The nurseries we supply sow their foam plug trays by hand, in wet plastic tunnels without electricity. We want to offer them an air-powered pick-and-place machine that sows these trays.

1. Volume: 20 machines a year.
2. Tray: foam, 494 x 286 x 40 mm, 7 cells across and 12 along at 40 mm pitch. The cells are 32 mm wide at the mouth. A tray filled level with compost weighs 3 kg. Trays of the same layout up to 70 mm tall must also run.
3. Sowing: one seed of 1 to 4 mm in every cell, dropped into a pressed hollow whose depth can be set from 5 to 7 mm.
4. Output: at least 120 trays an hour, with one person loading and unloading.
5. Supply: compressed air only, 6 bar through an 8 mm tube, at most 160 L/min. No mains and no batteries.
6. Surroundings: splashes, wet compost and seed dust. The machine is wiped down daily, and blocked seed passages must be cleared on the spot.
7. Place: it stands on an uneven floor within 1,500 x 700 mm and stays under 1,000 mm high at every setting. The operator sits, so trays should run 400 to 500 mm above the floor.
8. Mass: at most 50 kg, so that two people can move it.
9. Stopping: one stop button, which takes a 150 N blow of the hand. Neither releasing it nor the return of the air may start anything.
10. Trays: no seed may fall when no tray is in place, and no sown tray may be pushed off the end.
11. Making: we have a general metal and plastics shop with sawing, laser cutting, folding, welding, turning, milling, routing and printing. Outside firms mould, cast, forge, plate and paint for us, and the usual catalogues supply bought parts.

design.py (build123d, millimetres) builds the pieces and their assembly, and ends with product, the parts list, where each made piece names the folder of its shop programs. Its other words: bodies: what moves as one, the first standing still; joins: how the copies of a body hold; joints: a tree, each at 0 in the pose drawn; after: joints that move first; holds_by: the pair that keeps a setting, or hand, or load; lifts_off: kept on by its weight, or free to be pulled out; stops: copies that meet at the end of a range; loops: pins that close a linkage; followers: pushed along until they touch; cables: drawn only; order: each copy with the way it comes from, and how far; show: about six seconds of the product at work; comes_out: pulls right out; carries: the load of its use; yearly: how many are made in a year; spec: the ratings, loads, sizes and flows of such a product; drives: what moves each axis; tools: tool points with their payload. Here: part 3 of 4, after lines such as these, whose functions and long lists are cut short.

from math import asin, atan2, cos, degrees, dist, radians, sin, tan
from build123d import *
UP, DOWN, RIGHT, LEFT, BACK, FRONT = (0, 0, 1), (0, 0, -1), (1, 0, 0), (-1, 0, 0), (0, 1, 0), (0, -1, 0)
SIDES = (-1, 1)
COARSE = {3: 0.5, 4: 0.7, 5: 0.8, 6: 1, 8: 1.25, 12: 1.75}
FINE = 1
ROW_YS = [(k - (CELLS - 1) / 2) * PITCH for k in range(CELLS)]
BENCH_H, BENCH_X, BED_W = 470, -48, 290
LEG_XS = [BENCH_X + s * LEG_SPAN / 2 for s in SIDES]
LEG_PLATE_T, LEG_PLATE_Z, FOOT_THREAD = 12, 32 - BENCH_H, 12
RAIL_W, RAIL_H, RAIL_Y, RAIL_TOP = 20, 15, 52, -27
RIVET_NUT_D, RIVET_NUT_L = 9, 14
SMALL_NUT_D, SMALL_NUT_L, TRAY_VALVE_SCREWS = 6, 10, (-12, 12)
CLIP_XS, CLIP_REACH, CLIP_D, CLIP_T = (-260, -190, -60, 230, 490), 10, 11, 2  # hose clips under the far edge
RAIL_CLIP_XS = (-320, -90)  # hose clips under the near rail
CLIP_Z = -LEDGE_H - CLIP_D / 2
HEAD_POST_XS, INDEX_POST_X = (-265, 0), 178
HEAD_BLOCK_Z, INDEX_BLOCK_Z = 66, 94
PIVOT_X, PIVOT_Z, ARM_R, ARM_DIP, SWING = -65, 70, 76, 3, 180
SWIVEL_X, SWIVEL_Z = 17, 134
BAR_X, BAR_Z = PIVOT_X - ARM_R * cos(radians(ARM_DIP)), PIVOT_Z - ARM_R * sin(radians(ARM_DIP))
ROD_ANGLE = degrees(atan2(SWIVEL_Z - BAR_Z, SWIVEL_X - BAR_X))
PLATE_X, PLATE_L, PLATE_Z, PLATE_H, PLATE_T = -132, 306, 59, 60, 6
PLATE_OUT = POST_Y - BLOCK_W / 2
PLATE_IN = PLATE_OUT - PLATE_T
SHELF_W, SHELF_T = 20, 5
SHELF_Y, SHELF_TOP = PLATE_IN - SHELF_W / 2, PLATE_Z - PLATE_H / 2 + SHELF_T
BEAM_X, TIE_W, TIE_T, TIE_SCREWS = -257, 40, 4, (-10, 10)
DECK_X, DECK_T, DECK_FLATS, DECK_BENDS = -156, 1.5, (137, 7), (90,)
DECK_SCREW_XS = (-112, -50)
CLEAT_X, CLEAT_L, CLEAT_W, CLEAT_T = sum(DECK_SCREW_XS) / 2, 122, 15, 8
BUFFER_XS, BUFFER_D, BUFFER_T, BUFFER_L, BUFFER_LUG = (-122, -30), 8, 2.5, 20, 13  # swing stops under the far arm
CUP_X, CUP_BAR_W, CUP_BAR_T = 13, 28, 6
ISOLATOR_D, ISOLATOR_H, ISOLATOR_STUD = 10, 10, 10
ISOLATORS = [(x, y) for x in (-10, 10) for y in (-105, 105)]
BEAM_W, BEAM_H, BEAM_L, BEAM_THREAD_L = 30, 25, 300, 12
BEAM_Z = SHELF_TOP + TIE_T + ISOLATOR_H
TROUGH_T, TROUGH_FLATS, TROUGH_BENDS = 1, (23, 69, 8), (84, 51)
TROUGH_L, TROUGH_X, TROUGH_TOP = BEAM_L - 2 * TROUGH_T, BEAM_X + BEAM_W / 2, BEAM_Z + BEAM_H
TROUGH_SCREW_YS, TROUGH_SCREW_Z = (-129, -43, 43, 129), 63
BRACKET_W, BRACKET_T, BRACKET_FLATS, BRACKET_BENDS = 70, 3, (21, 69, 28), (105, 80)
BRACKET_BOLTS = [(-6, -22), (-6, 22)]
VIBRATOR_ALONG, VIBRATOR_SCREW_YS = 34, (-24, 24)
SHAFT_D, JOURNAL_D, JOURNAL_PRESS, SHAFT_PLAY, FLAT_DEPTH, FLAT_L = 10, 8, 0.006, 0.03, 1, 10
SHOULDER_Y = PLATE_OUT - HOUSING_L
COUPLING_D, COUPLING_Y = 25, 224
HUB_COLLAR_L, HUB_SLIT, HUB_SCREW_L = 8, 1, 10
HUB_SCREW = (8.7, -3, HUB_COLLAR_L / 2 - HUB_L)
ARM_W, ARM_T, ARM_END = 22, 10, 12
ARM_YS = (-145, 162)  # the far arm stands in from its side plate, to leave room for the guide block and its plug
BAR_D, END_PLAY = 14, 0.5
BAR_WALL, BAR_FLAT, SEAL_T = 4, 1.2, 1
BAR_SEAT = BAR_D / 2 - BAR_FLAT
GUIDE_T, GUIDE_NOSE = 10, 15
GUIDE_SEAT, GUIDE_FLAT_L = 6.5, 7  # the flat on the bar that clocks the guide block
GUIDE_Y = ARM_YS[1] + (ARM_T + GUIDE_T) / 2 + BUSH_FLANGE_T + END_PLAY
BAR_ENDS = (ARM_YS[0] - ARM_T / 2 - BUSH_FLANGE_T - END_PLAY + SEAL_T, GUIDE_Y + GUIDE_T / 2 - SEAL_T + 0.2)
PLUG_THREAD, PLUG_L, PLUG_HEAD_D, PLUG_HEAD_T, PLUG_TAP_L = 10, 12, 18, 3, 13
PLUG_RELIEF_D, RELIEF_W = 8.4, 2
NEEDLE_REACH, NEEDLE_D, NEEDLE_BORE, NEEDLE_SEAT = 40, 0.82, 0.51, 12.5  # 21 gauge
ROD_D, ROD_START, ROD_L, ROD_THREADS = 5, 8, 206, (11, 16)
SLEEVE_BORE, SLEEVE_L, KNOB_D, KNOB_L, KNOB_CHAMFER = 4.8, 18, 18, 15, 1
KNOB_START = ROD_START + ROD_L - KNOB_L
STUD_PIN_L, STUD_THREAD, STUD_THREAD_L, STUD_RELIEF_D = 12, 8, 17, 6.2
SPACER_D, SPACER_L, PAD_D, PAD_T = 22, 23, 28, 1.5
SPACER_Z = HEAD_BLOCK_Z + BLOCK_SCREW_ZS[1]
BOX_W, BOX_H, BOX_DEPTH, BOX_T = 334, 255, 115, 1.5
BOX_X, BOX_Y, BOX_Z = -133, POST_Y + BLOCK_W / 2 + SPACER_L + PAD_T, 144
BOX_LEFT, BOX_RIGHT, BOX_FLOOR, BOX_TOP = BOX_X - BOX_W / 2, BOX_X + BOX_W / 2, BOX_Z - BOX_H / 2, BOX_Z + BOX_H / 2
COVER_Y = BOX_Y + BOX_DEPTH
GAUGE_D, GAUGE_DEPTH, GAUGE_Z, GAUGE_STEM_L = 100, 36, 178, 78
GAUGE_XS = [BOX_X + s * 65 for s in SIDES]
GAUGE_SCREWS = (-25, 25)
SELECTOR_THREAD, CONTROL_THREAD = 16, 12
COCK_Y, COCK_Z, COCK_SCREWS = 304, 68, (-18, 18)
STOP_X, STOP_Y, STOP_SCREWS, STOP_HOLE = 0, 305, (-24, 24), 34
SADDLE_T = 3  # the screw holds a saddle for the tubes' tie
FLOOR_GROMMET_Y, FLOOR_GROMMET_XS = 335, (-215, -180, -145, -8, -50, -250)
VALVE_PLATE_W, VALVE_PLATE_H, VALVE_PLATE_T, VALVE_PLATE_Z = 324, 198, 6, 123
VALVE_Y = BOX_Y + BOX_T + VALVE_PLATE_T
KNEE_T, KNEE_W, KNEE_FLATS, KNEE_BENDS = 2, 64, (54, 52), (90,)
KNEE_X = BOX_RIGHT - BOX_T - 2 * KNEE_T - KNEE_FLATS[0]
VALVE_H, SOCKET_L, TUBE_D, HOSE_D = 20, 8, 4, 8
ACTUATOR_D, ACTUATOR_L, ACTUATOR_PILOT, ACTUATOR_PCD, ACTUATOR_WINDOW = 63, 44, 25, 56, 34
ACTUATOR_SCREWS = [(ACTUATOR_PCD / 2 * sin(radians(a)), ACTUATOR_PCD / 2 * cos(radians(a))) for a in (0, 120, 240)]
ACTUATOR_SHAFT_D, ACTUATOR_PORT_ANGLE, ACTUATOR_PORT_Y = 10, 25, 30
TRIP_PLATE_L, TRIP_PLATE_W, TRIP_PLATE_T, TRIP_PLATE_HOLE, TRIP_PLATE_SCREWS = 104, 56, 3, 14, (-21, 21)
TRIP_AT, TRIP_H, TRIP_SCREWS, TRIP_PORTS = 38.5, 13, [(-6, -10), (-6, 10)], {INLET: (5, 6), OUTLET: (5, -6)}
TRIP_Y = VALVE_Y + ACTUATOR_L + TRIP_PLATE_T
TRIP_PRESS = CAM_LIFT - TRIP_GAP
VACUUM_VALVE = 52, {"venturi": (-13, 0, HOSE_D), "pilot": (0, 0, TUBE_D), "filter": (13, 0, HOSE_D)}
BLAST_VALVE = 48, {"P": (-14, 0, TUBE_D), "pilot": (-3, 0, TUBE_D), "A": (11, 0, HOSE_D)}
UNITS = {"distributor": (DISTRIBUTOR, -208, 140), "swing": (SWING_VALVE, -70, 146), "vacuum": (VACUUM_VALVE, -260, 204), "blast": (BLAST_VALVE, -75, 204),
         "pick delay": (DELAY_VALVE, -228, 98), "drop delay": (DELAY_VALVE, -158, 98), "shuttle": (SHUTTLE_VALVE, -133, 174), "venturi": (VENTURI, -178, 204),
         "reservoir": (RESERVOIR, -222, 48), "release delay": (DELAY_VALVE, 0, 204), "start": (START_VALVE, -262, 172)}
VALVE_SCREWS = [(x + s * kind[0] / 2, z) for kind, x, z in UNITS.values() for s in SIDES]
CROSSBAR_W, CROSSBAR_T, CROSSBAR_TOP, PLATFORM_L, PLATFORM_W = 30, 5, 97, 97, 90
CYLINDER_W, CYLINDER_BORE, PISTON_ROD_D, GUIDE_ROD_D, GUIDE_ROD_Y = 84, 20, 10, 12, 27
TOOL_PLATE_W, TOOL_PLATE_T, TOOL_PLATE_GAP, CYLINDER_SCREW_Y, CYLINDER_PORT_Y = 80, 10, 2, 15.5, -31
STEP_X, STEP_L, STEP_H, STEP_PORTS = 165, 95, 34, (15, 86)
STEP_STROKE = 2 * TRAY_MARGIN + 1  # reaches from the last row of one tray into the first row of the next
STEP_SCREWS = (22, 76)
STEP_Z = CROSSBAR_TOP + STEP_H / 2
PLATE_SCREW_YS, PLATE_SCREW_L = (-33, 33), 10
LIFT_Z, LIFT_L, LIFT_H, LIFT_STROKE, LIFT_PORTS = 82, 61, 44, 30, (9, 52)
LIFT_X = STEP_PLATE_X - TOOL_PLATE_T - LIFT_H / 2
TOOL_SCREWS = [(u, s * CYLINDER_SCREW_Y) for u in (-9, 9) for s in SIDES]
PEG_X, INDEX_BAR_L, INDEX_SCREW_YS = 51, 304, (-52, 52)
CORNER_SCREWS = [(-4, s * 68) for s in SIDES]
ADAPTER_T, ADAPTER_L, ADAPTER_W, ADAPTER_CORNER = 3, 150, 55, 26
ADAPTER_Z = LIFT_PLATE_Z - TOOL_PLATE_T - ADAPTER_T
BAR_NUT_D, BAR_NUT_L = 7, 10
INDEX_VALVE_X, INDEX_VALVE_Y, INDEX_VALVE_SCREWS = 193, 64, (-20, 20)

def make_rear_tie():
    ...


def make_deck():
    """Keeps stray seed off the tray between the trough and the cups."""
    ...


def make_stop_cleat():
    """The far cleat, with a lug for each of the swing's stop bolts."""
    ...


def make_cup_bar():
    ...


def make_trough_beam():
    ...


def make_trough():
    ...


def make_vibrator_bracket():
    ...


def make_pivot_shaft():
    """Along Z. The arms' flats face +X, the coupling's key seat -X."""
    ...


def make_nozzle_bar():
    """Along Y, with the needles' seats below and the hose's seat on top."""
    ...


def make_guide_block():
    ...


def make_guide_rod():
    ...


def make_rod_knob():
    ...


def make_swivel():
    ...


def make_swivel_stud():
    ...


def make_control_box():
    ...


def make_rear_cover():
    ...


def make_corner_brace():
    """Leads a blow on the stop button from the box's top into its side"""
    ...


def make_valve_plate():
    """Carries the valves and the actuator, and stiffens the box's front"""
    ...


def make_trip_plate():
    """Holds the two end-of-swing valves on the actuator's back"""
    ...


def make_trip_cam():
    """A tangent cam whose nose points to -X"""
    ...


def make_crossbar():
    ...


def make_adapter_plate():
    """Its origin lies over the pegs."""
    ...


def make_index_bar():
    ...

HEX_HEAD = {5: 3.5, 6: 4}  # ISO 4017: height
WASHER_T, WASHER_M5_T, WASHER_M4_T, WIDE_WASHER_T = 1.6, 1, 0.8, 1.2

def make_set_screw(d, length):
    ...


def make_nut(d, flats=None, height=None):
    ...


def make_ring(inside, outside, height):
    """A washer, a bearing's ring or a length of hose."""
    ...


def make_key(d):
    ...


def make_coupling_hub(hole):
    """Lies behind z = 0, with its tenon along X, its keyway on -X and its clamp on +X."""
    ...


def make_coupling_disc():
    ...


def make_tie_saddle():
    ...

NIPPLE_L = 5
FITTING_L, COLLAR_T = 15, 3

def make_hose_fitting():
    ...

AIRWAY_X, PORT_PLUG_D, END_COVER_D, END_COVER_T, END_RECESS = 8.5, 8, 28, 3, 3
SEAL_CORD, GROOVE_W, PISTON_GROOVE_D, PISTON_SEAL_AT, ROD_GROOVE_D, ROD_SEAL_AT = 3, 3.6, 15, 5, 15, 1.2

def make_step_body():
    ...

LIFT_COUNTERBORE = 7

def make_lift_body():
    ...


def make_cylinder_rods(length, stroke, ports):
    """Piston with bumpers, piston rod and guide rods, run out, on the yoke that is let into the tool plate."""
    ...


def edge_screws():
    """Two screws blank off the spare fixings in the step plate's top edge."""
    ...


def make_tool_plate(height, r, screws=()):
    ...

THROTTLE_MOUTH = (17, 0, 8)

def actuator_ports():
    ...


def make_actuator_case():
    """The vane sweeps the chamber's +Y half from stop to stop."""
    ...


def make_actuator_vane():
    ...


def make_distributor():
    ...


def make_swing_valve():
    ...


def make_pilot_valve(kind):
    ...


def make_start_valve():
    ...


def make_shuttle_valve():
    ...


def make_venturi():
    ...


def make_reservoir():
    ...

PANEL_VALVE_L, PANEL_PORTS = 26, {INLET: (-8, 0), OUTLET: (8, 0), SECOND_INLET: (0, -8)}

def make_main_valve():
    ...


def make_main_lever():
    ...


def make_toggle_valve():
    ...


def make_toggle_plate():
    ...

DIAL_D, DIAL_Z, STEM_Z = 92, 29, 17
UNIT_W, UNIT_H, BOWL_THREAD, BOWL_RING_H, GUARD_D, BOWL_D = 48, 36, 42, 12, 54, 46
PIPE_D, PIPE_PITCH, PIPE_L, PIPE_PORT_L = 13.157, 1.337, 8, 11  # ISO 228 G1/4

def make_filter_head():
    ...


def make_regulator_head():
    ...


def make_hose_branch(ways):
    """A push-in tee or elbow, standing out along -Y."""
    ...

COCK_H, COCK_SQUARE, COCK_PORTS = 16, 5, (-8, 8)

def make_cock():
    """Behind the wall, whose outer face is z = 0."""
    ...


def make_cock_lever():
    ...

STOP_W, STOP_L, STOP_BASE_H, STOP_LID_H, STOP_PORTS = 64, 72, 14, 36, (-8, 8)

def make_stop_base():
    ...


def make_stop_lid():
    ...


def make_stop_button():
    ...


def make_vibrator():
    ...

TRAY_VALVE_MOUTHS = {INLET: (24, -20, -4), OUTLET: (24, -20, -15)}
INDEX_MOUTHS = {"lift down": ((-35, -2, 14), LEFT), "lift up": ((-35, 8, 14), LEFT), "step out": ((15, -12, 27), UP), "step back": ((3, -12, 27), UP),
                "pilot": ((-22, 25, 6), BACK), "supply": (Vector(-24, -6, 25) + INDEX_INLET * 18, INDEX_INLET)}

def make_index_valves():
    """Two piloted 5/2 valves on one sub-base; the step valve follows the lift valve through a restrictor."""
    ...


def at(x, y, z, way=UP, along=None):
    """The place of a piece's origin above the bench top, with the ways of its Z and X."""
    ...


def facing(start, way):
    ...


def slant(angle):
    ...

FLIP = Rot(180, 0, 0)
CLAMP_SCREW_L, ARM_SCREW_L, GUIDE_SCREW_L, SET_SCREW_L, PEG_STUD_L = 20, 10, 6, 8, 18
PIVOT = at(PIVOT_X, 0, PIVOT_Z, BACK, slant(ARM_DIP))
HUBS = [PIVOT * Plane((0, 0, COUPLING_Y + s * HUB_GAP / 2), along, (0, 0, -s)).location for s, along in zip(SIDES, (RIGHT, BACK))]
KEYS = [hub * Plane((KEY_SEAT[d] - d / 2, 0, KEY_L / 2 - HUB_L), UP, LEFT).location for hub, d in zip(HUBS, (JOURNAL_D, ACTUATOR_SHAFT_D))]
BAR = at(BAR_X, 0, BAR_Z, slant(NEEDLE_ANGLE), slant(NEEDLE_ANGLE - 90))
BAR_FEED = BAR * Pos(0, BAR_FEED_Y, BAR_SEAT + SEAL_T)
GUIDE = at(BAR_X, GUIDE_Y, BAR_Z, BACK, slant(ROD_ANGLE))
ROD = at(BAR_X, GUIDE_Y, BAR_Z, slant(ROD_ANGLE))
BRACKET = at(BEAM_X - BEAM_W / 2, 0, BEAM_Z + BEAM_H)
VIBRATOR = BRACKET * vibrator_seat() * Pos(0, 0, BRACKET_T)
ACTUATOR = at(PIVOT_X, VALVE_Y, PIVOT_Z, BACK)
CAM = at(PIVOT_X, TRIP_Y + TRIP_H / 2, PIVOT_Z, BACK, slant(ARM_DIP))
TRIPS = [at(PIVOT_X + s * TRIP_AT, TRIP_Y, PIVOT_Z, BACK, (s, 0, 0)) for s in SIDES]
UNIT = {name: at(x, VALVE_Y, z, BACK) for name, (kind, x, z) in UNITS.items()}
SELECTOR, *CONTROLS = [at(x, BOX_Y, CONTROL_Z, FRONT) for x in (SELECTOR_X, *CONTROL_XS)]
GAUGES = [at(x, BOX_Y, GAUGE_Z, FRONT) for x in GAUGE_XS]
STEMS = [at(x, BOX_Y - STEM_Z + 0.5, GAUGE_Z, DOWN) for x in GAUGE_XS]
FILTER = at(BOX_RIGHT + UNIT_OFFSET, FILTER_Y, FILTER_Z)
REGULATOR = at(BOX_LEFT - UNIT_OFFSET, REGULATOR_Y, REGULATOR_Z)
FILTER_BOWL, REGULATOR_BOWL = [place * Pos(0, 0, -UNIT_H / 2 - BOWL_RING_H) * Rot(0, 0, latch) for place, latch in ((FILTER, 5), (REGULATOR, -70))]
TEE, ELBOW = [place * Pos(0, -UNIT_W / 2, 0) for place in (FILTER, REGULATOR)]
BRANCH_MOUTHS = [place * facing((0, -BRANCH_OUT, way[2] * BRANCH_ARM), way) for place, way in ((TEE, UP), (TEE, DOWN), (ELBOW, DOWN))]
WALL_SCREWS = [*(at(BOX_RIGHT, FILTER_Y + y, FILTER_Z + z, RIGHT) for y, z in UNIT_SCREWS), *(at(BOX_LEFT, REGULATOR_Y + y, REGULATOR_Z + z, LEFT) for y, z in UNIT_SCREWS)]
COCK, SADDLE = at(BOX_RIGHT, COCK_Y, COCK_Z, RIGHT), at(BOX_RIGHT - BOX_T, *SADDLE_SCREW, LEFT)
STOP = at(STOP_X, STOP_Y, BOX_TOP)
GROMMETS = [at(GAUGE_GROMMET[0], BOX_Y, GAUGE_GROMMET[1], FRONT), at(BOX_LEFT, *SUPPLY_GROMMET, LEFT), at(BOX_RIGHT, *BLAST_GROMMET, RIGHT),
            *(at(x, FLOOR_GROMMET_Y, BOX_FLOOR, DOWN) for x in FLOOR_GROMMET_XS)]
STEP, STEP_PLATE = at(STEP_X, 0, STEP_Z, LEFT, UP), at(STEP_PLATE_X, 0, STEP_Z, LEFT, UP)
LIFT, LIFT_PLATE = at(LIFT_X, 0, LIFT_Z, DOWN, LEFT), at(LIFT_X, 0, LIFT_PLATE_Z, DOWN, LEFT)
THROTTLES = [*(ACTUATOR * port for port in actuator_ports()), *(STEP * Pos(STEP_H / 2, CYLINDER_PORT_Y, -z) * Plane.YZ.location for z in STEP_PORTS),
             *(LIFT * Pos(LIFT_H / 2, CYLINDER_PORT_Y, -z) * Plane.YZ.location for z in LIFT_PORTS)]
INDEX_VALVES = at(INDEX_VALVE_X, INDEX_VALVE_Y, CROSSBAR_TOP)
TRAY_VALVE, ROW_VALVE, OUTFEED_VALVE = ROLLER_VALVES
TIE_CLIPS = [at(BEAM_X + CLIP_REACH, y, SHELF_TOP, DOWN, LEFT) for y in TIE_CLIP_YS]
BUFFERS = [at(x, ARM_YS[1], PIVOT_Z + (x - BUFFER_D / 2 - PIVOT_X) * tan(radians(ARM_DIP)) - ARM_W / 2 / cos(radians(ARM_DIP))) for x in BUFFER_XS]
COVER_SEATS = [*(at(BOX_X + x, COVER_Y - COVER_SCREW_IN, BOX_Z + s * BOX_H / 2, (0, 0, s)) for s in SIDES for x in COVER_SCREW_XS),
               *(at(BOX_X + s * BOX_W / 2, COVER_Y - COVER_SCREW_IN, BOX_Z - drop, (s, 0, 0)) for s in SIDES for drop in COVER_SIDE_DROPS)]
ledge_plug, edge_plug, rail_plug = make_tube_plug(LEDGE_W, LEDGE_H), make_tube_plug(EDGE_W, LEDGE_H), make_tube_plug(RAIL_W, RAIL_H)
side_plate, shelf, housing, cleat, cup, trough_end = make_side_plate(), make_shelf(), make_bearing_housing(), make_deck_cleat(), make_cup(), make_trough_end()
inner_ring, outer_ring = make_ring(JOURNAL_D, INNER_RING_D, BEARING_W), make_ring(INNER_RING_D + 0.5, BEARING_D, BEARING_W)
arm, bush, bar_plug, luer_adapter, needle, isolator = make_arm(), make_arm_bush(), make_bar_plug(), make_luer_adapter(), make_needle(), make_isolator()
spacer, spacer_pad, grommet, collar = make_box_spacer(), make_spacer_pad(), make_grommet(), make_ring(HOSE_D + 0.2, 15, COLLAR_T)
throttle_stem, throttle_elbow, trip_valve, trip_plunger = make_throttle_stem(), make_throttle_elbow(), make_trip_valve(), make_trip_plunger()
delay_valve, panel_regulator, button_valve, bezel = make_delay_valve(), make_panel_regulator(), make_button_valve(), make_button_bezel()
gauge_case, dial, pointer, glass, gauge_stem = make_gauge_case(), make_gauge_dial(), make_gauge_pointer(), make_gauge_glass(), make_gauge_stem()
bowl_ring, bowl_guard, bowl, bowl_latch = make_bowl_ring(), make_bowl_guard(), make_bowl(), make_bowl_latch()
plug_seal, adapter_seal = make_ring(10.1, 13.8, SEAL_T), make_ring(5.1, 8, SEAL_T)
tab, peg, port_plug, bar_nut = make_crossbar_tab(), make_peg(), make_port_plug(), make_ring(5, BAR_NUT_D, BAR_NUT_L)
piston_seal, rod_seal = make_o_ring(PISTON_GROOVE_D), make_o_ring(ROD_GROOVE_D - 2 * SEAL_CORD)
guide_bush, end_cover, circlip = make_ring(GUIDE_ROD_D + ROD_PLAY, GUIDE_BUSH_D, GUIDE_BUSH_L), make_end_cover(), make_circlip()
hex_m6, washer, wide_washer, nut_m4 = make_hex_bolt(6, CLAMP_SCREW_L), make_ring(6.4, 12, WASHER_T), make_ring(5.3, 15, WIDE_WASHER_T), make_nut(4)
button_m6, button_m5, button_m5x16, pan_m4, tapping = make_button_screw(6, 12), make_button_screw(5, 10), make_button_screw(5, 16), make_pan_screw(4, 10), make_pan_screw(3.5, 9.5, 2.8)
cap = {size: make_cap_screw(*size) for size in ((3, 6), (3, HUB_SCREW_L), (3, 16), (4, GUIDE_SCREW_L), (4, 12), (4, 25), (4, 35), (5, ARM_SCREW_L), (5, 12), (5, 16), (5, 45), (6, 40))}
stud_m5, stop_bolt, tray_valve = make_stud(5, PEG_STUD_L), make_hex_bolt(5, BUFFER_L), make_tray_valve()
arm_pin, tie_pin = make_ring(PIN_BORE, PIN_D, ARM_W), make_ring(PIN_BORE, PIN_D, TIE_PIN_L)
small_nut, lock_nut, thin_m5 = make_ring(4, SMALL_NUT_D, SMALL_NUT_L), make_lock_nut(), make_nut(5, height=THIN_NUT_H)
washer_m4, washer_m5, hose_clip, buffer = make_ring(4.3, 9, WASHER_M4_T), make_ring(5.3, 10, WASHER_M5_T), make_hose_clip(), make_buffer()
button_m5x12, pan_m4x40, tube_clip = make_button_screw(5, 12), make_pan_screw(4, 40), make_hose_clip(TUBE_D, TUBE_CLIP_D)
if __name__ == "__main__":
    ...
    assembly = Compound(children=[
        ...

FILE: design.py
        *[at(PLATE_X, y, PLATE_Z, FRONT) * side_plate for y in (-PLATE_IN, PLATE_OUT)],  # Side plate
        *[at(PLATE_X, s * SHELF_Y, z, (0, 0, s)) * shelf for s, z in zip(SIDES, (SHELF_TOP, SHELF_TOP - SHELF_T))],  # Shelf
        *[at(PIVOT_X, s * PLATE_OUT, PIVOT_Z, (0, -s, 0)) * housing for s in SIDES],  # Bearing housing
        *[at(PIVOT_X, s * SHOULDER_Y, PIVOT_Z, (0, s, 0)) * outer_ring for s in SIDES],  # Bearing outer ring
        *[at(PIVOT_X, s * SHOULDER_Y, PIVOT_Z, (0, s, 0)) * inner_ring for s in SIDES],  # Bearing inner ring
        at(BEAM_X, 0, SHELF_TOP) * make_rear_tie(),  # Rear tie-1
        *[at(BEAM_X, s * SHELF_Y, SHELF_TOP + TIE_T, DOWN) * tie_pin for s in SIDES],  # Tie pin
        *[at(BEAM_X + x, s * SHELF_Y, SHELF_TOP + TIE_T) * button_m5 for x in TIE_SCREWS for s in SIDES],  # Tie screw
        *[place * tube_clip for place in TIE_CLIPS],  # Tube clip
        *[place * Pos(0, 0, CLIP_T) * pan_m4 for place in TIE_CLIPS],  # Tube clip screw
        at(DECK_X, 0, SHELF_TOP) * make_deck(),  # Deck-1
        at(CLEAT_X, -SHELF_Y, SHELF_TOP + DECK_T) * cleat,  # Deck cleat-1
        at(CLEAT_X, SHELF_Y, SHELF_TOP + DECK_T) * make_stop_cleat(),  # Stop cleat-1
        *[place * Pos(0, 0, -BUFFER_T - HEX_HEAD[5]) * stop_bolt for place in BUFFERS],  # Swing stop
        *[place * buffer for place in BUFFERS],  # Swing buffer
        *[at(x, ARM_YS[1], SHELF_TOP + DECK_T + CLEAT_T) * thin_m5 for x in BUFFER_XS],  # Swing stop nut
        *[at(x, s * SHELF_Y, SHELF_TOP + DECK_T + CLEAT_T) * washer_m5 for x in DECK_SCREW_XS for s in SIDES],  # Deck washer
        *[at(x, s * SHELF_Y, SHELF_TOP + DECK_T + CLEAT_T + WASHER_M5_T) * cap[5, 16] for x in DECK_SCREW_XS for s in SIDES],  # Deck screw
        at(CUP_X, 0, SHELF_TOP) * make_cup_bar(),  # Cup bar-1
        *[at(CUP_X, s * SHELF_Y, SHELF_TOP + CUP_BAR_T) * button_m5x12 for s in SIDES],  # Cup bar screw
        *[at(CUP_X, y, SHELF_TOP + CUP_BAR_T) * cup for y in ROW_YS],  # Cup
        *[at(BEAM_X + x, y, SHELF_TOP + TIE_T) * isolator for x, y in ISOLATORS],  # Isolator
        *[at(BEAM_X + x, y, SHELF_TOP, DOWN) * lock_nut for x, y in ISOLATORS],  # Isolator nut
        at(BEAM_X, 0, BEAM_Z) * make_trough_beam(),  # Trough beam-1
        at(TROUGH_X, 0, TROUGH_TOP, RIGHT, DOWN) * make_trough(),  # Trough-1
        *[at(TROUGH_X, y, TROUGH_TOP, FRONT) * trough_end for y in (-TROUGH_L / 2, BEAM_L / 2)],  # Trough end
        *[at(TROUGH_X + TROUGH_T, y, TROUGH_SCREW_Z, RIGHT) * pan_m4x40 for y in TROUGH_SCREW_YS],  # Trough screw
        *[at(TROUGH_X - BEAM_W, y, TROUGH_SCREW_Z, LEFT) * washer_m4 for y in TROUGH_SCREW_YS],  # Trough washer
        *[at(TROUGH_X - BEAM_W - WASHER_M4_T, y, TROUGH_SCREW_Z, LEFT) * lock_nut for y in TROUGH_SCREW_YS],  # Trough nut
        BRACKET * make_vibrator_bracket(),  # Vibrator bracket-1
        *[at(BEAM_X + x, y, BEAM_Z, DOWN) * washer_m4 for x, y in BRACKET_BOLTS],  # Bracket washer
        *[at(BEAM_X + x, y, BEAM_Z - WASHER_M4_T, DOWN) * cap[4, 35] for x, y in BRACKET_BOLTS],  # Bracket bolt
        *[at(BEAM_X + x, y, BEAM_Z + BEAM_H + BRACKET_T) * lock_nut for x, y in BRACKET_BOLTS],  # Bracket nut
        VIBRATOR * make_vibrator(),  # Vibrator-1
        *[VIBRATOR * Pos(0, y, -BRACKET_T) * FLIP * pan_m4 for y in VIBRATOR_SCREW_YS],  # Vibrator screw

        PIVOT * make_pivot_shaft(),  # Pivot shaft-1
        *[PIVOT * Pos(0, 0, y) * arm for y in ARM_YS],  # Arm
        *[PIVOT * facing((SHAFT_D / 2 - FLAT_DEPTH + ARM_SCREW_L, 0, y), RIGHT) * cap[5, ARM_SCREW_L] for y in ARM_YS],  # Arm screw
        *[PIVOT * facing((0, -ARM_W / 2, y), BACK) * arm_pin for y in ARM_YS],  # Arm pin
        *[at(BAR_X, y + s * ARM_T / 2, BAR_Z, (0, s, 0)) * bush for y, s in zip(ARM_YS, SIDES)],  # Arm bush
        HUBS[0] * make_coupling_hub(JOURNAL_D),  # Shaft hub-1
        HUBS[1] * make_coupling_hub(ACTUATOR_SHAFT_D),  # Actuator hub-1
        PIVOT * Pos(0, 0, COUPLING_Y) * make_coupling_disc(),  # Coupling disc-1
        KEYS[0] * make_key(JOURNAL_D),  # Shaft key-1
        KEYS[1] * make_key(ACTUATOR_SHAFT_D),  # Actuator key-1
        *[place * facing(HUB_SCREW, FRONT) * cap[3, HUB_SCREW_L] for place in HUBS],  # Coupling screw
        BAR * make_nozzle_bar(),  # Nozzle bar-1
        *[at(BAR_X, y, BAR_Z, (0, s, 0)) * plug_seal for y, s in zip(BAR_ENDS, SIDES)],  # Plug seal
        *[at(BAR_X, y + s * SEAL_T, BAR_Z, (0, s, 0)) * bar_plug for y, s in zip(BAR_ENDS, SIDES)],  # Bar plug
        *[BAR * Pos(0, y, -BAR_SEAT) * FLIP * adapter_seal for y in ROW_YS],  # Adapter seal
        *[BAR * Pos(0, y, -BAR_SEAT - SEAL_T) * FLIP * luer_adapter for y in ROW_YS],  # Luer adapter
        *[BAR * Pos(0, y, -NEEDLE_SEAT) * FLIP * needle for y in ROW_YS],  # Needle
        BAR_FEED * FLIP * make_ring(6.1, 10, SEAL_T),  # Fitting seal-1
        BAR_FEED * make_hose_fitting(),  # Hose fitting-1
        BAR_FEED * Pos(0, 0, FITTING_L) * collar,  # Fitting collar-1
        GUIDE * make_guide_block(),  # Guide block-1
        GUIDE * facing((0, -GUIDE_SEAT - GUIDE_SCREW_L, 0), FRONT) * cap[4, GUIDE_SCREW_L],  # Guide screw-1
        ROD * Pos(0, 0, ROD_START) * make_guide_rod(),  # Guide rod-1
        ROD * Pos(0, 0, GUIDE_NOSE) * thin_m5,  # Rod nut-1
        ROD * Pos(0, 0, KNOB_START - SLEEVE_L) * make_ring(SLEEVE_BORE, HOSE_D, SLEEVE_L),  # Rod sleeve-1
        ROD * Pos(0, 0, KNOB_START) * make_rod_knob(),  # Rod knob-1
        at(SWIVEL_X, GUIDE_Y, SWIVEL_Z, BACK, slant(ROD_ANGLE)) * make_swivel(),  # Swivel-1
        at(SWIVEL_X, BOX_Y, SWIVEL_Z, FRONT) * make_swivel_stud(),  # Swivel stud-1
        at(SWIVEL_X, VALVE_Y, SWIVEL_Z, BACK) * make_nut(STUD_THREAD),  # Stud nut-1

        *[at(x, BOX_Y - PAD_T, SPACER_Z, FRONT) * spacer for x in HEAD_POST_XS],  # Box spacer
        *[at(x, BOX_Y, SPACER_Z, FRONT) * spacer_pad for x in HEAD_POST_XS],  # Spacer pad
        *[at(x, VALVE_Y, SPACER_Z, BACK) * washer for x in HEAD_POST_XS],  # Box washer
        *[at(x, VALVE_Y + WASHER_T, SPACER_Z, BACK) * cap[6, 40] for x in HEAD_POST_XS],  # Box screw
        at(BOX_X, BOX_Y, BOX_Z, BACK) * make_control_box(),  # Control box-1
        at(BOX_X, COVER_Y, BOX_Z, FRONT) * make_rear_cover(),  # Rear cover-1
        *[place * tapping for place in COVER_SEATS],  # Cover screw
        *[place * grommet for place in GROMMETS],  # Grommet
        at(BOX_X, BOX_Y + BOX_T, VALVE_PLATE_Z, BACK) * make_valve_plate(),  # Valve plate-1
        ACTUATOR * make_actuator_case(),  # Actuator case-1
        PIVOT * Pos(0, 0, VALVE_Y) * make_actuator_vane(),  # Actuator vane-1
        *[at(PIVOT_X + x, BOX_Y, PIVOT_Z + z, FRONT) * button_m5x16 for x, z in ACTUATOR_SCREWS],  # Actuator screw
        ACTUATOR * Pos(0, 0, ACTUATOR_L) * make_trip_plate(),  # Trip plate-1
        *[at(PIVOT_X, TRIP_Y, PIVOT_Z + z, BACK) * pan_m4 for z in TRIP_PLATE_SCREWS],  # Trip plate screw
        CAM * make_trip_cam(),  # Trip cam-1
        CAM * facing((0, FLAT_DEPTH - ACTUATOR_SHAFT_D / 2 - SET_SCREW_L, 0), FRONT) * make_set_screw(4, SET_SCREW_L),  # Cam screw-1
        *[place * trip_valve for place in TRIPS],  # Trip valve
        *[place * Pos(pressed, 0, 0) * trip_plunger for place, pressed in zip(TRIPS, (TRIP_PRESS, 0))],  # Trip plunger
        *[place * Pos(x, y, TRIP_H) * cap[3, 16] for place in TRIPS for x, y in TRIP_SCREWS],  # Trip valve screw
        UNIT["distributor"] * make_distributor(),  # Distributor-1
        UNIT["start"] * make_start_valve(),  # Start valve-1
        UNIT["swing"] * make_swing_valve(),  # Swing valve-1
        UNIT["vacuum"] * make_pilot_valve(VACUUM_VALVE),  # Vacuum valve-1
        UNIT["blast"] * make_pilot_valve(BLAST_VALVE),  # Blast valve-1
        *[UNIT[name] * delay_valve for name in ("pick delay", "drop delay", "release delay")],  # Delay valve
        UNIT["shuttle"] * make_shuttle_valve(),  # Shuttle valve-1
        UNIT["venturi"] * make_venturi(),  # Venturi-1
        UNIT["reservoir"] * make_reservoir(),  # Reservoir-1
        *[at(x, VALVE_Y + VALVE_H, z, BACK) * cap[4, 25] for x, z in VALVE_SCREWS],  # Valve screw
        SELECTOR * make_main_valve(),  # Main valve-1
        SELECTOR * make_ring(SELECTOR_THREAD, 33, 4),  # Main valve ring-1
        SELECTOR * Pos(0, 0, 4) * make_main_lever(),  # Main valve lever-1
        *[place * panel_regulator for place in CONTROLS[:2]],  # Panel regulator
        CONTROLS[2] * make_toggle_valve(),  # Toggle valve-1
        CONTROLS[2] * make_toggle_plate(),  # Toggle plate-1
        *[place * Pos(0, 0, z) * make_nut(CONTROL_THREAD, 15, 3) for place, z in zip(CONTROLS, (0, 0, 0.5))],  # Panel nut
        CONTROLS[3] * button_valve,  # Cycle button-1
        CONTROLS[4] * button_valve,  # Purge button-1
        *[place * bezel for place in CONTROLS[3:]],  # Button bezel
        *[place * gauge_case for place in GAUGES],  # Gauge case
        *[place * Pos(0, 0, DIAL_Z) * dial for place in GAUGES],  # Gauge dial
        *[place * Pos(0, 0, DIAL_Z + 0.5) * Rot(0, 0, angle) * pointer for place, angle in zip(GAUGES, (225, -45))],  # Gauge pointer
        *[place * Pos(0, 0, DIAL_Z + 4.5) * glass for place in GAUGES],  # Gauge glass
        *[place * gauge_stem for place in STEMS],  # Gauge stem
        *[at(x + u, VALVE_Y, GAUGE_Z, BACK) * cap[4, 12] for x in GAUGE_XS for u in GAUGE_SCREWS],  # Gauge screw
        FILTER * make_filter_head(),  # Filter head-1
        REGULATOR * Rot(0, 0, 180) * make_regulator_head(),  # Regulator head-1
        FILTER_BOWL * Pos(0, 0, BOWL_RING_H) * bowl_ring,  # Filter ring-1
        FILTER_BOWL * bowl_guard,  # Filter guard-1
        FILTER_BOWL * bowl,  # Filter bowl-1
        FILTER_BOWL * bowl_latch,  # Filter latch-1
        REGULATOR_BOWL * Pos(0, 0, BOWL_RING_H) * bowl_ring,  # Regulator ring-1
        REGULATOR_BOWL * bowl_guard,  # Regulator guard-1
        REGULATOR_BOWL * bowl,  # Regulator bowl-1
        REGULATOR_BOWL * bowl_latch,  # Regulator latch-1
        *[place * Pos(0, 0, 2) * pan_m4 for place in WALL_SCREWS],  # Wall screw
        *[place * Pos(0, 0, -BOX_T - brace) * FLIP * nut_m4 for place, brace in zip(WALL_SCREWS, (KNEE_T, KNEE_T, 0, 0))],  # Wall nut
        SADDLE * make_tie_saddle(),  # Tie saddle-1
        SADDLE * Pos(0, 0, -BOX_T) * FLIP * pan_m4,  # Saddle screw-1
        SADDLE * Pos(0, 0, SADDLE_T) * nut_m4,  # Saddle nut-1
        TEE * make_hose_branch((UP, DOWN)),  # Filter tee-1
        ELBOW * make_hose_branch((DOWN,)),  # Regulator elbow-1
        *[place * collar for place in BRANCH_MOUTHS[:2]],  # Tee collar
        BRANCH_MOUTHS[2] * collar,  # Elbow collar-1
        COCK * make_cock(),  # Vibrator cock-1
        COCK * make_cock_lever(),  # Cock lever-1
        *[COCK * Pos(x, 0, 0) * pan_m4 for x in COCK_SCREWS],  # Cock screw
        STOP * make_stop_base(),  # Stop valve base-1
        STOP * Pos(0, 0, STOP_BASE_H) * make_stop_lid(),  # Stop valve case-1
        STOP * Pos(0, 0, STOP_BASE_H + STOP_LID_H) * make_stop_button(),  # Stop button-1
        at(KNEE_X, STOP_Y, BOX_TOP - BOX_T, DOWN) * make_corner_brace(),  # Corner brace-1
        *[STOP * Pos(0, y, -BOX_T - KNEE_T) * FLIP * cap[4, 12] for y in STOP_SCREWS],  # Stop valve screw

        at(INDEX_POST_X, 0, CROSSBAR_TOP - CROSSBAR_T) * make_crossbar(),  # Crossbar-1
        *[at(INDEX_POST_X, y, INDEX_BLOCK_Z, FRONT) * tab for y in (-PLATE_IN, PLATE_OUT)],  # Crossbar tab
        STEP * make_step_body(),  # Step cylinder-1
        *[STEP * facing((AIRWAY_X, -CYLINDER_W / 2, -z), FRONT) * port_plug for z in STEP_PORTS],  # Port plug
        STEP * make_cylinder_rods(STEP_L, STEP_STROKE, STEP_PORTS),  # Step rods-1
        STEP_PLATE * make_tool_plate(STEP_H, 2, edge_screws()),  # Step plate-1
        *[STEP_PLATE * seat.location * button_m5 for seat in edge_screws()],  # Step plate screw
        *[at(STEP_X + x, s * CYLINDER_SCREW_Y, CROSSBAR_TOP - CROSSBAR_T, DOWN) * cap[5, 12] for x in STEP_SCREWS for s in SIDES],  # Step screw
        LIFT * make_lift_body(),  # Lift cylinder-1
        LIFT * make_cylinder_rods(LIFT_L, LIFT_STROKE, LIFT_PORTS),  # Lift rods-1
        LIFT_PLATE * make_tool_plate(LIFT_H, 12),  # Lift plate-1
        *[at(LIFT_X - LIFT_H / 2 + LIFT_COUNTERBORE, y, STEP_Z + z, LEFT) * cap[5, 45] for z, y in TOOL_SCREWS],  # Lift screw
        STEP * Pos(0, 0, -STEP_PORTS[0] - PISTON_SEAL_AT) * FLIP * piston_seal,  # Step piston seal-1

        STEP * Pos(0, 0, -ROD_SEAL_AT) * FLIP * rod_seal,  # Step rod seal-1
        *[STEP * Pos(0, s * GUIDE_ROD_Y, 0) * FLIP * guide_bush for s in SIDES],  # Step guide bush
        STEP * Pos(0, 0, END_RECESS - STEP_L) * end_cover,  # Step end cover-1
        STEP * Pos(0, 0, END_RECESS - STEP_L) * circlip,  # Step circlip-1
        LIFT * Pos(0, 0, -LIFT_PORTS[0] - PISTON_SEAL_AT) * FLIP * piston_seal,  # Lift piston seal-1
        LIFT * Pos(0, 0, -ROD_SEAL_AT) * FLIP * rod_seal,  # Lift rod seal-1
        *[LIFT * Pos(0, s * GUIDE_ROD_Y, 0) * FLIP * guide_bush for s in SIDES],  # Lift guide bush
        LIFT * Pos(0, 0, END_RECESS - LIFT_L) * end_cover,  # Lift end cover-1
        LIFT * Pos(0, 0, END_RECESS - LIFT_L) * circlip,  # Lift circlip-1
        *[place * throttle_stem for place in THROTTLES],  # Throttle stem
        *[place * throttle_elbow for place in THROTTLES],  # Throttle elbow
        INDEX_VALVES * make_index_valves(),  # Index valves-1
        *[INDEX_VALVES * Pos(x, 0, -CROSSBAR_T) * FLIP * cap[4, 12] for x in INDEX_VALVE_SCREWS],  # Index valve screw
        at(PEG_X, 0, ADAPTER_Z) * make_adapter_plate(),  # Adapter plate-1
        *[at(LIFT_X + x, y, ADAPTER_Z, DOWN) * button_m5 for x, y in TOOL_SCREWS],  # Adapter screw
        at(PEG_X, 0, ADAPTER_Z - RAIL_H / 2, UP, BACK) * make_index_bar(),  # Index bar-1
        *[at(PEG_X, s * INDEX_BAR_L / 2, ADAPTER_Z - RAIL_H / 2, (0, s, 0)) * rail_plug for s in SIDES],  # Index bar plug
        *[at(PEG_X, y, z, way) * bar_nut for ys, z, way in ((ROW_YS, ADAPTER_Z - RAIL_H, UP), (INDEX_SCREW_YS, ADAPTER_Z, DOWN)) for y in ys],  # Index bar nut
        *[at(PEG_X, y, ADAPTER_Z + ADAPTER_T) * wide_washer for y in INDEX_SCREW_YS],  # Index bar washer
        *[at(PEG_X, y, ADAPTER_Z + ADAPTER_T + WIDE_WASHER_T) * button_m5 for y in INDEX_SCREW_YS],  # Index bar screw
        *[at(PEG_X + x, y, ADAPTER_Z + ADAPTER_T) * cap[3, 6] for x, y in CORNER_SCREWS],  # Adapter corner screw
        *[at(PEG_X, y, ADAPTER_Z - RAIL_H) * peg for y in ROW_YS],  # Peg
        *[at(PEG_X, y, ADAPTER_Z - RAIL_H - PEG_STUD_L / 2, DOWN) * stud_m5 for y in ROW_YS],  # Peg stud
    ])


# ---------------------------------------------------------------- tubes

ORANGE, BLUE, CLEAR_TUBE = "#e2561e plastic", "#4d8fb0 plastic", "#cfc8b0 plastic"
BEND = 3.6  # bend radius, in tube diameters
SLACK_Z = -100  # tubes hang so low under the box that the head can be raised


def spot(x, y, z):
    return Vector(x, y, BENCH_H + z)


def on(place, x=0, y=0, z=0):
    return (place * Pos(x, y, z)).position


def lead(mouth, level):
    """From a socket that faces the rear cover, out to the level at which its tube runs."""
    return [mouth, Vector(mouth.X, level, mouth.Z)]


def port(name, which):
    return on(UNIT[name], *UNITS[name][0][1][which][:2], VALVE_H + SOCKET_L)


def panel_port(place, which):
    return on(place, *PANEL_PORTS[which], -BOX_T - PANEL_VALVE_L - SOCKET_L)


def trip_port(k, which):
    return on(TRIPS[k], *TRIP_PORTS[which], TRIP_H + SOCKET_L)


def throttle_port(k, out=0):
    return on(THROTTLES[k] * Pos(THROTTLE_MOUTH), out)


def index_port(name, out=0):
    mouth, way = INDEX_MOUTHS[name]
    return on(INDEX_VALVES, *(Vector(mouth) + Vector(way) * out))


def cock_port(k, out=0):
    return on(COCK, COCK_PORTS[k], 0, -BOX_T - COCK_H - SOCKET_L - out)


def floor_way(k, aside, inside, outside):
    """Down through a grommet in the box's floor, between two heights."""
    return [spot(FLOOR_GROMMET_XS[k] + aside, FLOOR_GROMMET_Y, z) for z in (inside, outside)]


def roller_port(place, which, out=0):
    return on(place * Pos(TRAY_VALVE_MOUTHS[which]), out)


def to_bench(k, s):
    """One of a pair of tubes, through the box's floor and a slack loop into a clip under the bench's edge."""
    x = FLOOR_GROMMET_XS[k] + s * TUBE_D / 2
    return [*floor_way(k, s * TUBE_D / 2, 52, SLACK_Z), "bench", *(spot(x, y, z) for y, z in ((275, SLACK_Z), (240, CLIP_Z), (180, CLIP_Z)))]


def to_roller(place, which, x):
    """Across the bench at x, then along it into a roller valve."""
    mouth = roller_port(place, which)
    return [Vector(x, 130, mouth.Z), Vector(x, mouth.Y, mouth.Z), mouth]


def by_rail(x, s, y=CLIP_REACH - RAIL_Y):
    """At the height of the upper or lower tube in the near rail's clips."""
    return spot(x, y, RAIL_TOP - RAIL_H - CLIP_D / 2 + s * TUBE_D / 2)


def to_outfeed(which, s):
    """From the rail's last clip, over the cross tube behind the rail, and under the rail into the outfeed valve."""
    y, z = RAIL_W / 2 - RAIL_Y + 6 - 2.5 * s, RAIL_TOP - RAIL_H + TUBE_D / 2
    mouth = roller_port(OUTFEED_VALVE, which)
    return [by_rail(RAIL_CLIP_XS[0] - 15, s), by_rail(RAIL_CLIP_XS[0] - 45, s, y), spot(LEG_XS[0] + 20, y, z), spot(mouth.X + 80, y, z),
            Vector(mouth.X + 50, y, mouth.Z), roller_port(OUTFEED_VALVE, which, 15), mouth]


def tube(*corners, d=TUBE_D, finish=BLUE):
    """A tube along straight runs with bends at the corners. A body's name stands before the corners that it carries."""
    body, points = "head", []
    for corner in corners:
        if isinstance(corner, str):
            body = corner
        else:
            points.append((body, corner))
    ways = [(b - a).normalized() for (_, a), (_, b) in zip(points, points[1:])]
    through = [(*points[0], ways[0])]
    for (body, corner), before, after in zip(points[1:], ways, ways[1:]):
        reach = BEND * d * tan(radians(before.get_angle(after) / 2))
        through += [(body, corner - before * reach, before), (body, corner + after * reach, after)]
    through.append((*points[-1], ways[-1]))
    return {"d": d, "finish": finish, "through": [[body, list(point), list(way)] for body, point, way in through]}


def link(a, b, level, **kind):
    return tube(*lead(a, level), *lead(b, level)[::-1], **kind)


def loop(*points, d=TUBE_D, finish=BLUE, through=()):
    """A tube that hangs free, after a laid run if it has one: body, point and direction at each station."""
    return {"d": d, "finish": finish, "through": [*through, *([body, list(point), list(Vector(way).normalized())] for body, point, way in points)]}


HOSE = {"d": HOSE_D, "finish": ORANGE}
SUCTION, PUFF, TOGGLE, CYCLE, PURGE = CONTROLS
AT_TROUGH, AT_CUPS = 0, 1


# ---------------------------------------------------------------- the product

def copies(name, last, first=1):
    return [f"{name}-{k}" for k in range(first, last + 1)]


def firsts(*names):
    return [f"{name}-1" for name in names]


def liners(cylinder):
    """What sits fast in the body of the step or lift cylinder."""
    return [*firsts(f"{cylinder} rod seal", f"{cylinder} end cover", f"{cylinder} circlip"), *copies(f"{cylinder} guide bush", 2)]


def bowl_unit(unit):
    return [f"{unit} {part}-1" for part in ("head", "ring", "guard", "bowl", "latch")]


def put(names, way=None, travel=30):
    names = [names] if isinstance(names, str) else names
    return {"put": names, "from": list(way), "travel": travel} if way else {"put": names}


def group(name, *steps):
    return {"group": name, "steps": list(steps)}


def thread(d, start, end, male=False, pitch=None):
    return {"male": male, "d": d, "pitch": pitch or COARSE[d], "from": list(start), "to": list(end)}


def axial(d, z0, z1, male=False, pitch=None, x=0, y=0):
    return thread(d, (x, y, z0), (x, y, z1), male, pitch)


def made(material, finish, *names, **more):
    return {name: {"folder": name.lower().replace(" ", "_"), "material": material, "finish": finish, **more} for name in names}


def standard(size, *names, finish="zinc steel"):
    return {name: {"bought": size, "finish": finish} for name in names}


def bought(name, material, finish, grams, *threads, **more):
    return {"bought": name, "material": material, "finish": finish, "grams": grams, **({"threads": list(threads)} if threads else {}), **more}


STEEL, STAINLESS, ALUMINIUM, ACETAL, BRASS = "mild steel S235", "stainless steel 304", "aluminium 6061-T6", "acetal (POM)", "brass C360"
RED, WHITE, DARK, IVORY, BLACK, COLLAR_BLUE = "#b3121f paint", "#e9e9e6 paint", "#55514c stainless steel", "#ece6d8 plastic", "black plastic", "#4f78b8 plastic"
FOOT = "levelling foot M12 x 50, pad 52"
BEARING = "sealed ball bearing 698-2RS, 8 x 19 x 6"
VANE = "pneumatic rotary vane actuator, size 40, 180 degrees, double shaft, 3 N m at 5 bar"
STEP_CYLINDER, LIFT_CYLINDER = (f"compact guided air cylinder, bore {CYLINDER_BORE}, stroke {stroke}, double acting, 10 bar" for stroke in (STEP_STROKE, LIFT_STROKE))
THROTTLE = "elbow exhaust throttle M5 to 4 mm tube"
TRIP = "roller plunger valve 3/2, spring return, 4 mm push-in"
GAUGE = "dial gauge 100 mm, G1/4 bottom stem with snubber and 4 mm adapter (one 0 to 2.5 bar, one -60 to 0 kPa)"  # two ranges in one case, listed as one part
MAIN = "panel lever valve 3/2, 8 mm push-in"
AIR_FILTER = "air filter G1/4, 5 micron, with guarded bowl and bracket"  # here and on the valves, straight push-in fittings are drawn as part of the body
AIR_REGULATOR = "filter-regulator G1/4, 0.5 to 8 bar, with built-in 10 bar gauge, guarded bowl and bracket"
TEE_FITTING, ELBOW_FITTING = "push-in branch tee G1/4 to 8 mm tube", "push-in elbow G1/4 to 8 mm tube"
STOP_BOLT = "stop bolt M5 x 20 with urethane buffer"
STOP_VALVE = "emergency stop valve 3/2, latching mushroom, in housing, 8 mm push-in"
FITTING = "push-in fitting M6 to 8 mm tube"
COCK_NAME = "mini ball cock with lever, flange mounted, 4 mm push-in"
HUB_THREAD = thread(3, (HUB_SCREW[0], HUB_SLIT / 2, HUB_SCREW[2]), (HUB_SCREW[0], 9, HUB_SCREW[2]))
NECK = axial(CONTROL_THREAD, -BOX_T, 7, True, FINE)
BOWL_NECK = axial(BOWL_THREAD, -UNIT_H / 2, -UNIT_H / 2 - 6, True, 1.5)
PIPE_STUB = thread(PIPE_D, (0, 0, 0), (0, PIPE_L, 0), True, PIPE_PITCH)
PIPE_PORTS = [thread(PIPE_D, (0, s * UNIT_W / 2, 0), (0, s * (UNIT_W / 2 - PIPE_PORT_L), 0), pitch=PIPE_PITCH) for s in SIDES]

product = {
    "name": "Pneumatic needle seeder for 84-cell trays",
    "yearly": 20,
    "pieces": {
        **made(STAINLESS, DARK, "Ledge", "Edge tube", "Leg", "Leg plate", "Foot bar", "Cross tube", "Long brace"),
        **made(STEEL, "nickel", "Post", "Post foot", "Clamp block", "Index block", "Box block", "Box spacer"),
        **made(STEEL, RED, "Side plate", "Shelf", "Crossbar", "Crossbar tab"),
        **made("steel DC01", WHITE, "Control box", "Rear cover"),
        **made(STAINLESS, "stainless steel", "Rail", "End stop", "Rear tie", "Deck", "Cup bar", "Trough", "Trough end", "Vibrator bracket", "Pivot shaft", "Swivel stud", "Adapter plate", "Index bar"),
        **made(STAINLESS, "stainless steel", "Nozzle bar", threads=[thread(PLUG_THREAD, (0, y, 0), (0, y - s * PLUG_TAP_L, 0), pitch=FINE) for y, s in zip(BAR_ENDS, SIDES)]),
        **made(STAINLESS, "stainless steel", "Guide rod", threads=[axial(ROD_D, 0, ROD_THREADS[0], True), axial(ROD_D, ROD_L - ROD_THREADS[1], ROD_L, True)]),
        **made(BRASS, "nickel", "Bar plug", threads=[axial(PLUG_THREAD, -RELIEF_W, -PLUG_L, True, FINE)]),
        **made(ALUMINIUM, "aluminium", "Deck cleat", "Stop cleat", "Arm", "Valve plate"),
        **made(STEEL, "zinc steel", "Guide block", threads=[thread(ROD_D, (BAR_D / 2, 0, 0), (GUIDE_NOSE, 0, 0))]),
        **made(STEEL, "zinc steel", "Trip plate", "Trip cam", "Corner brace"),
        **made(STEEL, "#3f6399 paint", "Spacer pad"),
        **made(ACETAL, IVORY, "Bearing housing", "Cup", "Swivel", "Peg"),
        **made(ACETAL, IVORY, "Rod knob", threads=[axial(ROD_D, 0, KNOB_L)]),
        **made(ACETAL, "white plastic", "Trough beam"),
        **standard("ISO4017 M6x20", "Foot bolt", "Clamp screw"),
        **standard("ISO7380 M6x12", "Block screw"),
        **standard("ISO7380 M5x10", "Tie screw", "Adapter screw", "Index bar screw", "Step plate screw"),
        **standard("ISO7380 M5x12", "Cup bar screw"),
        **standard("ISO7380 M5x16", "Actuator screw"),
        **standard("ISO7045 M4x10", "Tray valve screw", "Clip screw", "Tube clip screw", "Vibrator screw", "Trip plate screw", "Wall screw", "Cock screw", "Saddle screw"),
        **standard("ISO7045 M4x40", "Trough screw"),
        **standard("ISO4762 M3x6", "Adapter corner screw"),
        **standard("ISO4762 M3x10", "Coupling screw"),
        **standard("ISO4762 M3x16", "Trip valve screw"),
        **standard("ISO4762 M4x6", "Guide screw"),
        **standard("ISO4762 M4x12", "Gauge screw", "Index valve screw", "Stop valve screw"),
        **standard("ISO4762 M4x25", "Valve screw"),
        **standard("ISO4762 M4x35", "Bracket bolt"),
        **standard("ISO4762 M5x10", "Arm screw", finish="blackened steel"),
        **standard("ISO4762 M5x12", "Step screw"),
        **standard("ISO4762 M5x16", "Deck screw"),
        **standard("ISO4762 M5x45", "Lift screw"),
        **standard("ISO4762 M6x40", "Box screw"),
        **standard("ISO4026 M4x8", "Cam screw"),
        **standard("ROD M5x18", "Peg stud"),
        **standard("TAPPING 3.5x9.5", "Cover screw"),
        **standard("ISO4032 M4", "Wall nut", "Saddle nut"),
        **standard("ISO10511 M4", "Bracket nut", "Trough nut", "Isolator nut"),
        **standard("ISO4035 M5", "Swing stop nut", "Rod nut"),
        **standard("ISO4032 M8", "Stud nut"),
        **standard("ISO4035 M12", "Foot nut"),
        **standard("ISO7089 M4", "Trough washer", "Bracket washer"),
        **standard("ISO7089 M5", "Deck washer"),
        **standard("ISO7089 M6", "Foot washer", "Box washer"),
        "Bearing inner ring": bought(BEARING, "bearing steel 100Cr6", "steel", 2.4),
        "Bearing outer ring": bought(BEARING, "bearing steel 100Cr6", "steel", 4.8),
        "Arm pin": bought("spring pin ISO 8752, 3 x 22", "spring steel", "steel", 0.8),
        "Tie pin": bought("spring pin ISO 8752, 3 x 8", "spring steel", "steel", 0.3),
        "Shaft key": bought("parallel key DIN 6885 A, 2 x 2 x 10", "steel C45", "steel", 0.3),
        "Actuator key": bought("parallel key DIN 6885 A, 3 x 3 x 10", "steel C45", "steel", 0.7),
        "Shaft hub": bought("Oldham coupling clamp hub 25, bore 8 with keyway", ALUMINIUM, "aluminium", 13, HUB_THREAD),
        "Actuator hub": bought("Oldham coupling clamp hub 25, bore 10 with keyway", ALUMINIUM, "aluminium", 12, HUB_THREAD),
        "Coupling disc": bought("Oldham coupling disc 25, 4 N m", ACETAL, BLACK, 5),
        "Index bar washer": bought("wide washer 5.3 x 15 x 1.2", STEEL, "zinc steel", 1.5),
        "Rivet nut": bought("flush rivet nut M6, 9 x 14", STAINLESS, "stainless steel", 4, axial(6, 0, RIVET_NUT_L)),
        "Index bar nut": bought("flush rivet nut M5, 7 x 10", STAINLESS, "stainless steel", 1.5, axial(5, 0, BAR_NUT_L)),
        **{name: bought("flush rivet nut M4, 6 x 10", STAINLESS, "stainless steel", 1.2, axial(4, 0, SMALL_NUT_L)) for name in ("Rail nut", "Clip nut")},
        "Hose clip": bought("P-clip for 8 mm hose, 10 wide", "PA6", BLACK, 0.7),
        "Tube clip": bought("P-clip for 4 mm tube, 10 wide", "PA6", BLACK, 0.5),
        "Swing stop": bought(STOP_BOLT, STEEL, "zinc steel", 4, axial(5, 0, -BUFFER_L, True)),
        "Swing buffer": bought(STOP_BOLT, "TPU", "black rubber", 0.15),
        "Ledge plug": bought("ribbed tube plug 50 x 25", "LDPE", BLACK, 6),
        "Edge plug": bought("ribbed tube plug 25 x 25", "LDPE", BLACK, 3),
        "Rail plug": bought("ribbed tube plug 20 x 15", "LDPE", BLACK, 2),
        "Index bar plug": bought("ribbed tube plug 20 x 15", "LDPE", BLACK, 2),
        "Foot pad": bought(FOOT, "PA6", "#34507f plastic", 32),
        "Foot stem": bought(FOOT, STEEL, "zinc steel", 55, axial(FOOT_THREAD, 22, 72, True)),
        "Plug tray": bought("polystyrene foam plug tray, 7 x 12 cells", "foam", "#f1e8d8 plastic", 90, prop=True),
        "Isolator": bought("rubber bobbin mount 10 x 10, two studs M4 x 10", "rubber NR", "black rubber", 4,
                           axial(4, 0, -ISOLATOR_STUD, True), axial(4, ISOLATOR_H, ISOLATOR_H + ISOLATOR_STUD, True)),
        "Grommet": bought("rubber grommet 10 x 14 x 1.5", "rubber EPDM", "black rubber", 1),
        "Tie saddle": bought("screw-on saddle for a 4.8 mm cable tie", "PA6", "white plastic", 0.7),
        "Arm bush": bought("PTFE-lined flanged bush 14 x 16 x 12, flange 22", STEEL, "nickel", 5),
        "Rod sleeve": bought("polyurethane hose 5/16 x 3/16 inch, 18 long", "TPU", ORANGE, 1),
        "Luer adapter": bought("Luer slip adapter M5", BRASS, "nickel", 3, axial(5, 0, -NIPPLE_L, True)),
        "Needle": bought("blunt needle 21 G, 0.82 x 0.51, Luer hub", STAINLESS, "stainless steel", 1),
        "Plug seal": bought("sealing washer M10", "PA6", "white plastic", 0.1),
        "Adapter seal": bought("sealing washer M5", "PA6", "white plastic", 0.04),
        "Fitting seal": bought("sealing washer M6", "PA6", "white plastic", 0.06),
        "Hose fitting": bought(FITTING, BRASS, "brass", 12, axial(6, 0, -NIPPLE_L, True)),
        "Fitting collar": bought(FITTING, ACETAL, COLLAR_BLUE, 0.5),
        "Vibrator": bought("pneumatic ball vibrator, 2 to 6 bar, 40 L/min", ALUMINIUM, "aluminium", 90, *(axial(4, 0, 10, y=y) for y in VIBRATOR_SCREW_YS)),
        "Actuator case": bought(VANE, ALUMINIUM, "aluminium", 310, *(axial(5, 0, 11, x=x, y=-z) for x, z in ACTUATOR_SCREWS),
                                *(axial(4, ACTUATOR_L, ACTUATOR_L - 8.5, y=y) for y in TRIP_PLATE_SCREWS), *(thread(5, on(p), on(p, z=-5)) for p in actuator_ports())),
        "Actuator vane": bought(VANE, "steel C45", "steel", 80),
        "Step cylinder": bought(STEP_CYLINDER, ALUMINIUM, "aluminium", 560, *(thread(5, (STEP_H / 2, CYLINDER_PORT_Y, -z), (STEP_H / 2 - 5, CYLINDER_PORT_Y, -z)) for z in STEP_PORTS),
                                *(thread(5, (-STEP_H / 2, s * CYLINDER_SCREW_Y, -z), (10 - STEP_H / 2, s * CYLINDER_SCREW_Y, -z)) for z in STEP_SCREWS for s in SIDES),
                                *(thread(PORT_PLUG_D, (AIRWAY_X, -CYLINDER_W / 2, -z), (AIRWAY_X, 5 - CYLINDER_W / 2, -z), pitch=FINE) for z in STEP_PORTS)),
        "Port plug": bought(STEP_CYLINDER, STEEL, "blackened steel", 1, axial(PORT_PLUG_D, 0, -4, True, FINE)),
        "Step rods": bought(STEP_CYLINDER, "hardened shaft steel", "chrome", 230),
        "Step plate": bought(STEP_CYLINDER, STEEL, "black paint", 170, *(axial(5, 0, TOOL_PLATE_T, x=x, y=y) for x, y in TOOL_SCREWS),
                             *(thread(5, seat.origin, on(seat.location, z=-PLATE_SCREW_L - 1)) for seat in edge_screws())),
        "Lift cylinder": bought(LIFT_CYLINDER, ALUMINIUM, "aluminium", 460, *(thread(5, (LIFT_H / 2, CYLINDER_PORT_Y, -z), (LIFT_H / 2 - 5, CYLINDER_PORT_Y, -z)) for z in LIFT_PORTS)),
        "Lift rods": bought(LIFT_CYLINDER, "hardened shaft steel", "chrome", 150),
        "Lift plate": bought(LIFT_CYLINDER, STEEL, "blackened steel", 225, *(axial(5, 0, TOOL_PLATE_T, x=x, y=y) for x, y in TOOL_SCREWS)),
        **{f"{unit} {part}": bought(name, *kind) for unit, name in (("Step", STEP_CYLINDER), ("Lift", LIFT_CYLINDER)) for part, *kind in (
            ("piston seal", "rubber NBR", "black rubber", 0.5), ("rod seal", "rubber NBR", "black rubber", 0.4), ("guide bush", "sintered bronze", "bronze", 7),
            ("end cover", ALUMINIUM, "aluminium", 5), ("circlip", "spring steel", "steel", 2))},
        "Throttle stem": bought(THROTTLE, BRASS, "nickel", 5, axial(5, 0, -4, True)),
        "Throttle elbow": bought(THROTTLE, "PBT-GF30", IVORY, 2),
        "Trip valve": bought(TRIP, ALUMINIUM, "aluminium", 22),
        "Trip plunger": bought(TRIP, "hardened shaft steel", "steel", 5),
        "Tray valve": bought("roller valve 3/2, normally closed, with bracket, 0.5 N, 60 L/min, 4 mm push-in", ALUMINIUM, BLACK, 45),
        "Outfeed valve": bought("roller valve 3/2, normally open, with bracket, 0.5 N, 60 L/min, 4 mm push-in", ALUMINIUM, BLACK, 45),
        "Index valves": bought("valve block: two air-piloted 5/2 valves with sequence restrictor and one outlet regulator, push-in", ALUMINIUM, "dark grey paint", 110, *(axial(4, 0, 9, x=x) for x in INDEX_VALVE_SCREWS)),
        "Distributor": bought("push-in distributor, 2 x 8 mm and 8 x 4 mm, with one blanking plug", ALUMINIUM, "aluminium", 120),
        "Swing valve": bought("air valve 5/2, double air pilot, 200 L/min, with silencers", ALUMINIUM, "aluminium", 110),
        "Start valve": bought("valve block: air-piloted 3/2 soft-start and dump valve, spring return, with self-holding shuttle, 300 L/min", ALUMINIUM, "aluminium", 130),
        "Vacuum valve": bought("air valve 2/2, external air pilot, normally open, -1 to 7 bar", ALUMINIUM, "aluminium", 65),
        "Blast valve": bought("air valve 2/2, external air pilot, normally closed, -1 to 7 bar", ALUMINIUM, "aluminium", 55),
        "Delay valve": bought("pneumatic time delay valve, 0.1 to 3 s", "PA6-GF30", BLACK, 50),
        "Shuttle valve": bought("shuttle valve with branch sockets", ALUMINIUM, "aluminium", 60),
        "Venturi": bought("venturi vacuum generator with silencer, nozzle 1.0, -35 kPa on 23 L/min at 2 bar", ALUMINIUM, "dark grey paint", 70),
        "Reservoir": bought("air reservoir 30 mL, 10 bar", ALUMINIUM, "aluminium", 85),
        "Main valve": bought(MAIN, ALUMINIUM, "aluminium", 75, axial(SELECTOR_THREAD, -BOX_T, 7, True, FINE)),
        "Main valve ring": bought("panel ring nut M16 x 1", BRASS, "chrome", 20, axial(SELECTOR_THREAD, 0, 4, pitch=FINE)),
        "Main valve lever": bought("lever head for panel valve, M16 x 1", "ABS", BLACK, 10, axial(SELECTOR_THREAD, 0, 3, pitch=FINE)),
        "Panel regulator": bought("miniature panel pressure regulator, relieving, 0.05 to 2 bar", ALUMINIUM, "nickel", 60, NECK),
        "Toggle valve": bought("panel toggle valve 3/2, 4 mm push-in", ALUMINIUM, "nickel", 55, NECK),
        "Toggle plate": bought("legend plate for 12 mm toggle", ALUMINIUM, "steel", 0.5),
        "Panel nut": bought("panel nut M12 x 1, 15 across", BRASS, "nickel", 2, axial(CONTROL_THREAD, 0, 3, pitch=FINE)),
        "Cycle button": bought("push button valve 3/2, white", "PBT-GF30", "white plastic", 32, NECK),
        "Purge button": bought("push button valve 3/2, yellow", "PBT-GF30", "#d9b826 plastic", 32, NECK),
        "Button bezel": bought("bezel nut M12 x 1", "ABS", BLACK, 1, axial(CONTROL_THREAD, 0, 8, pitch=FINE)),
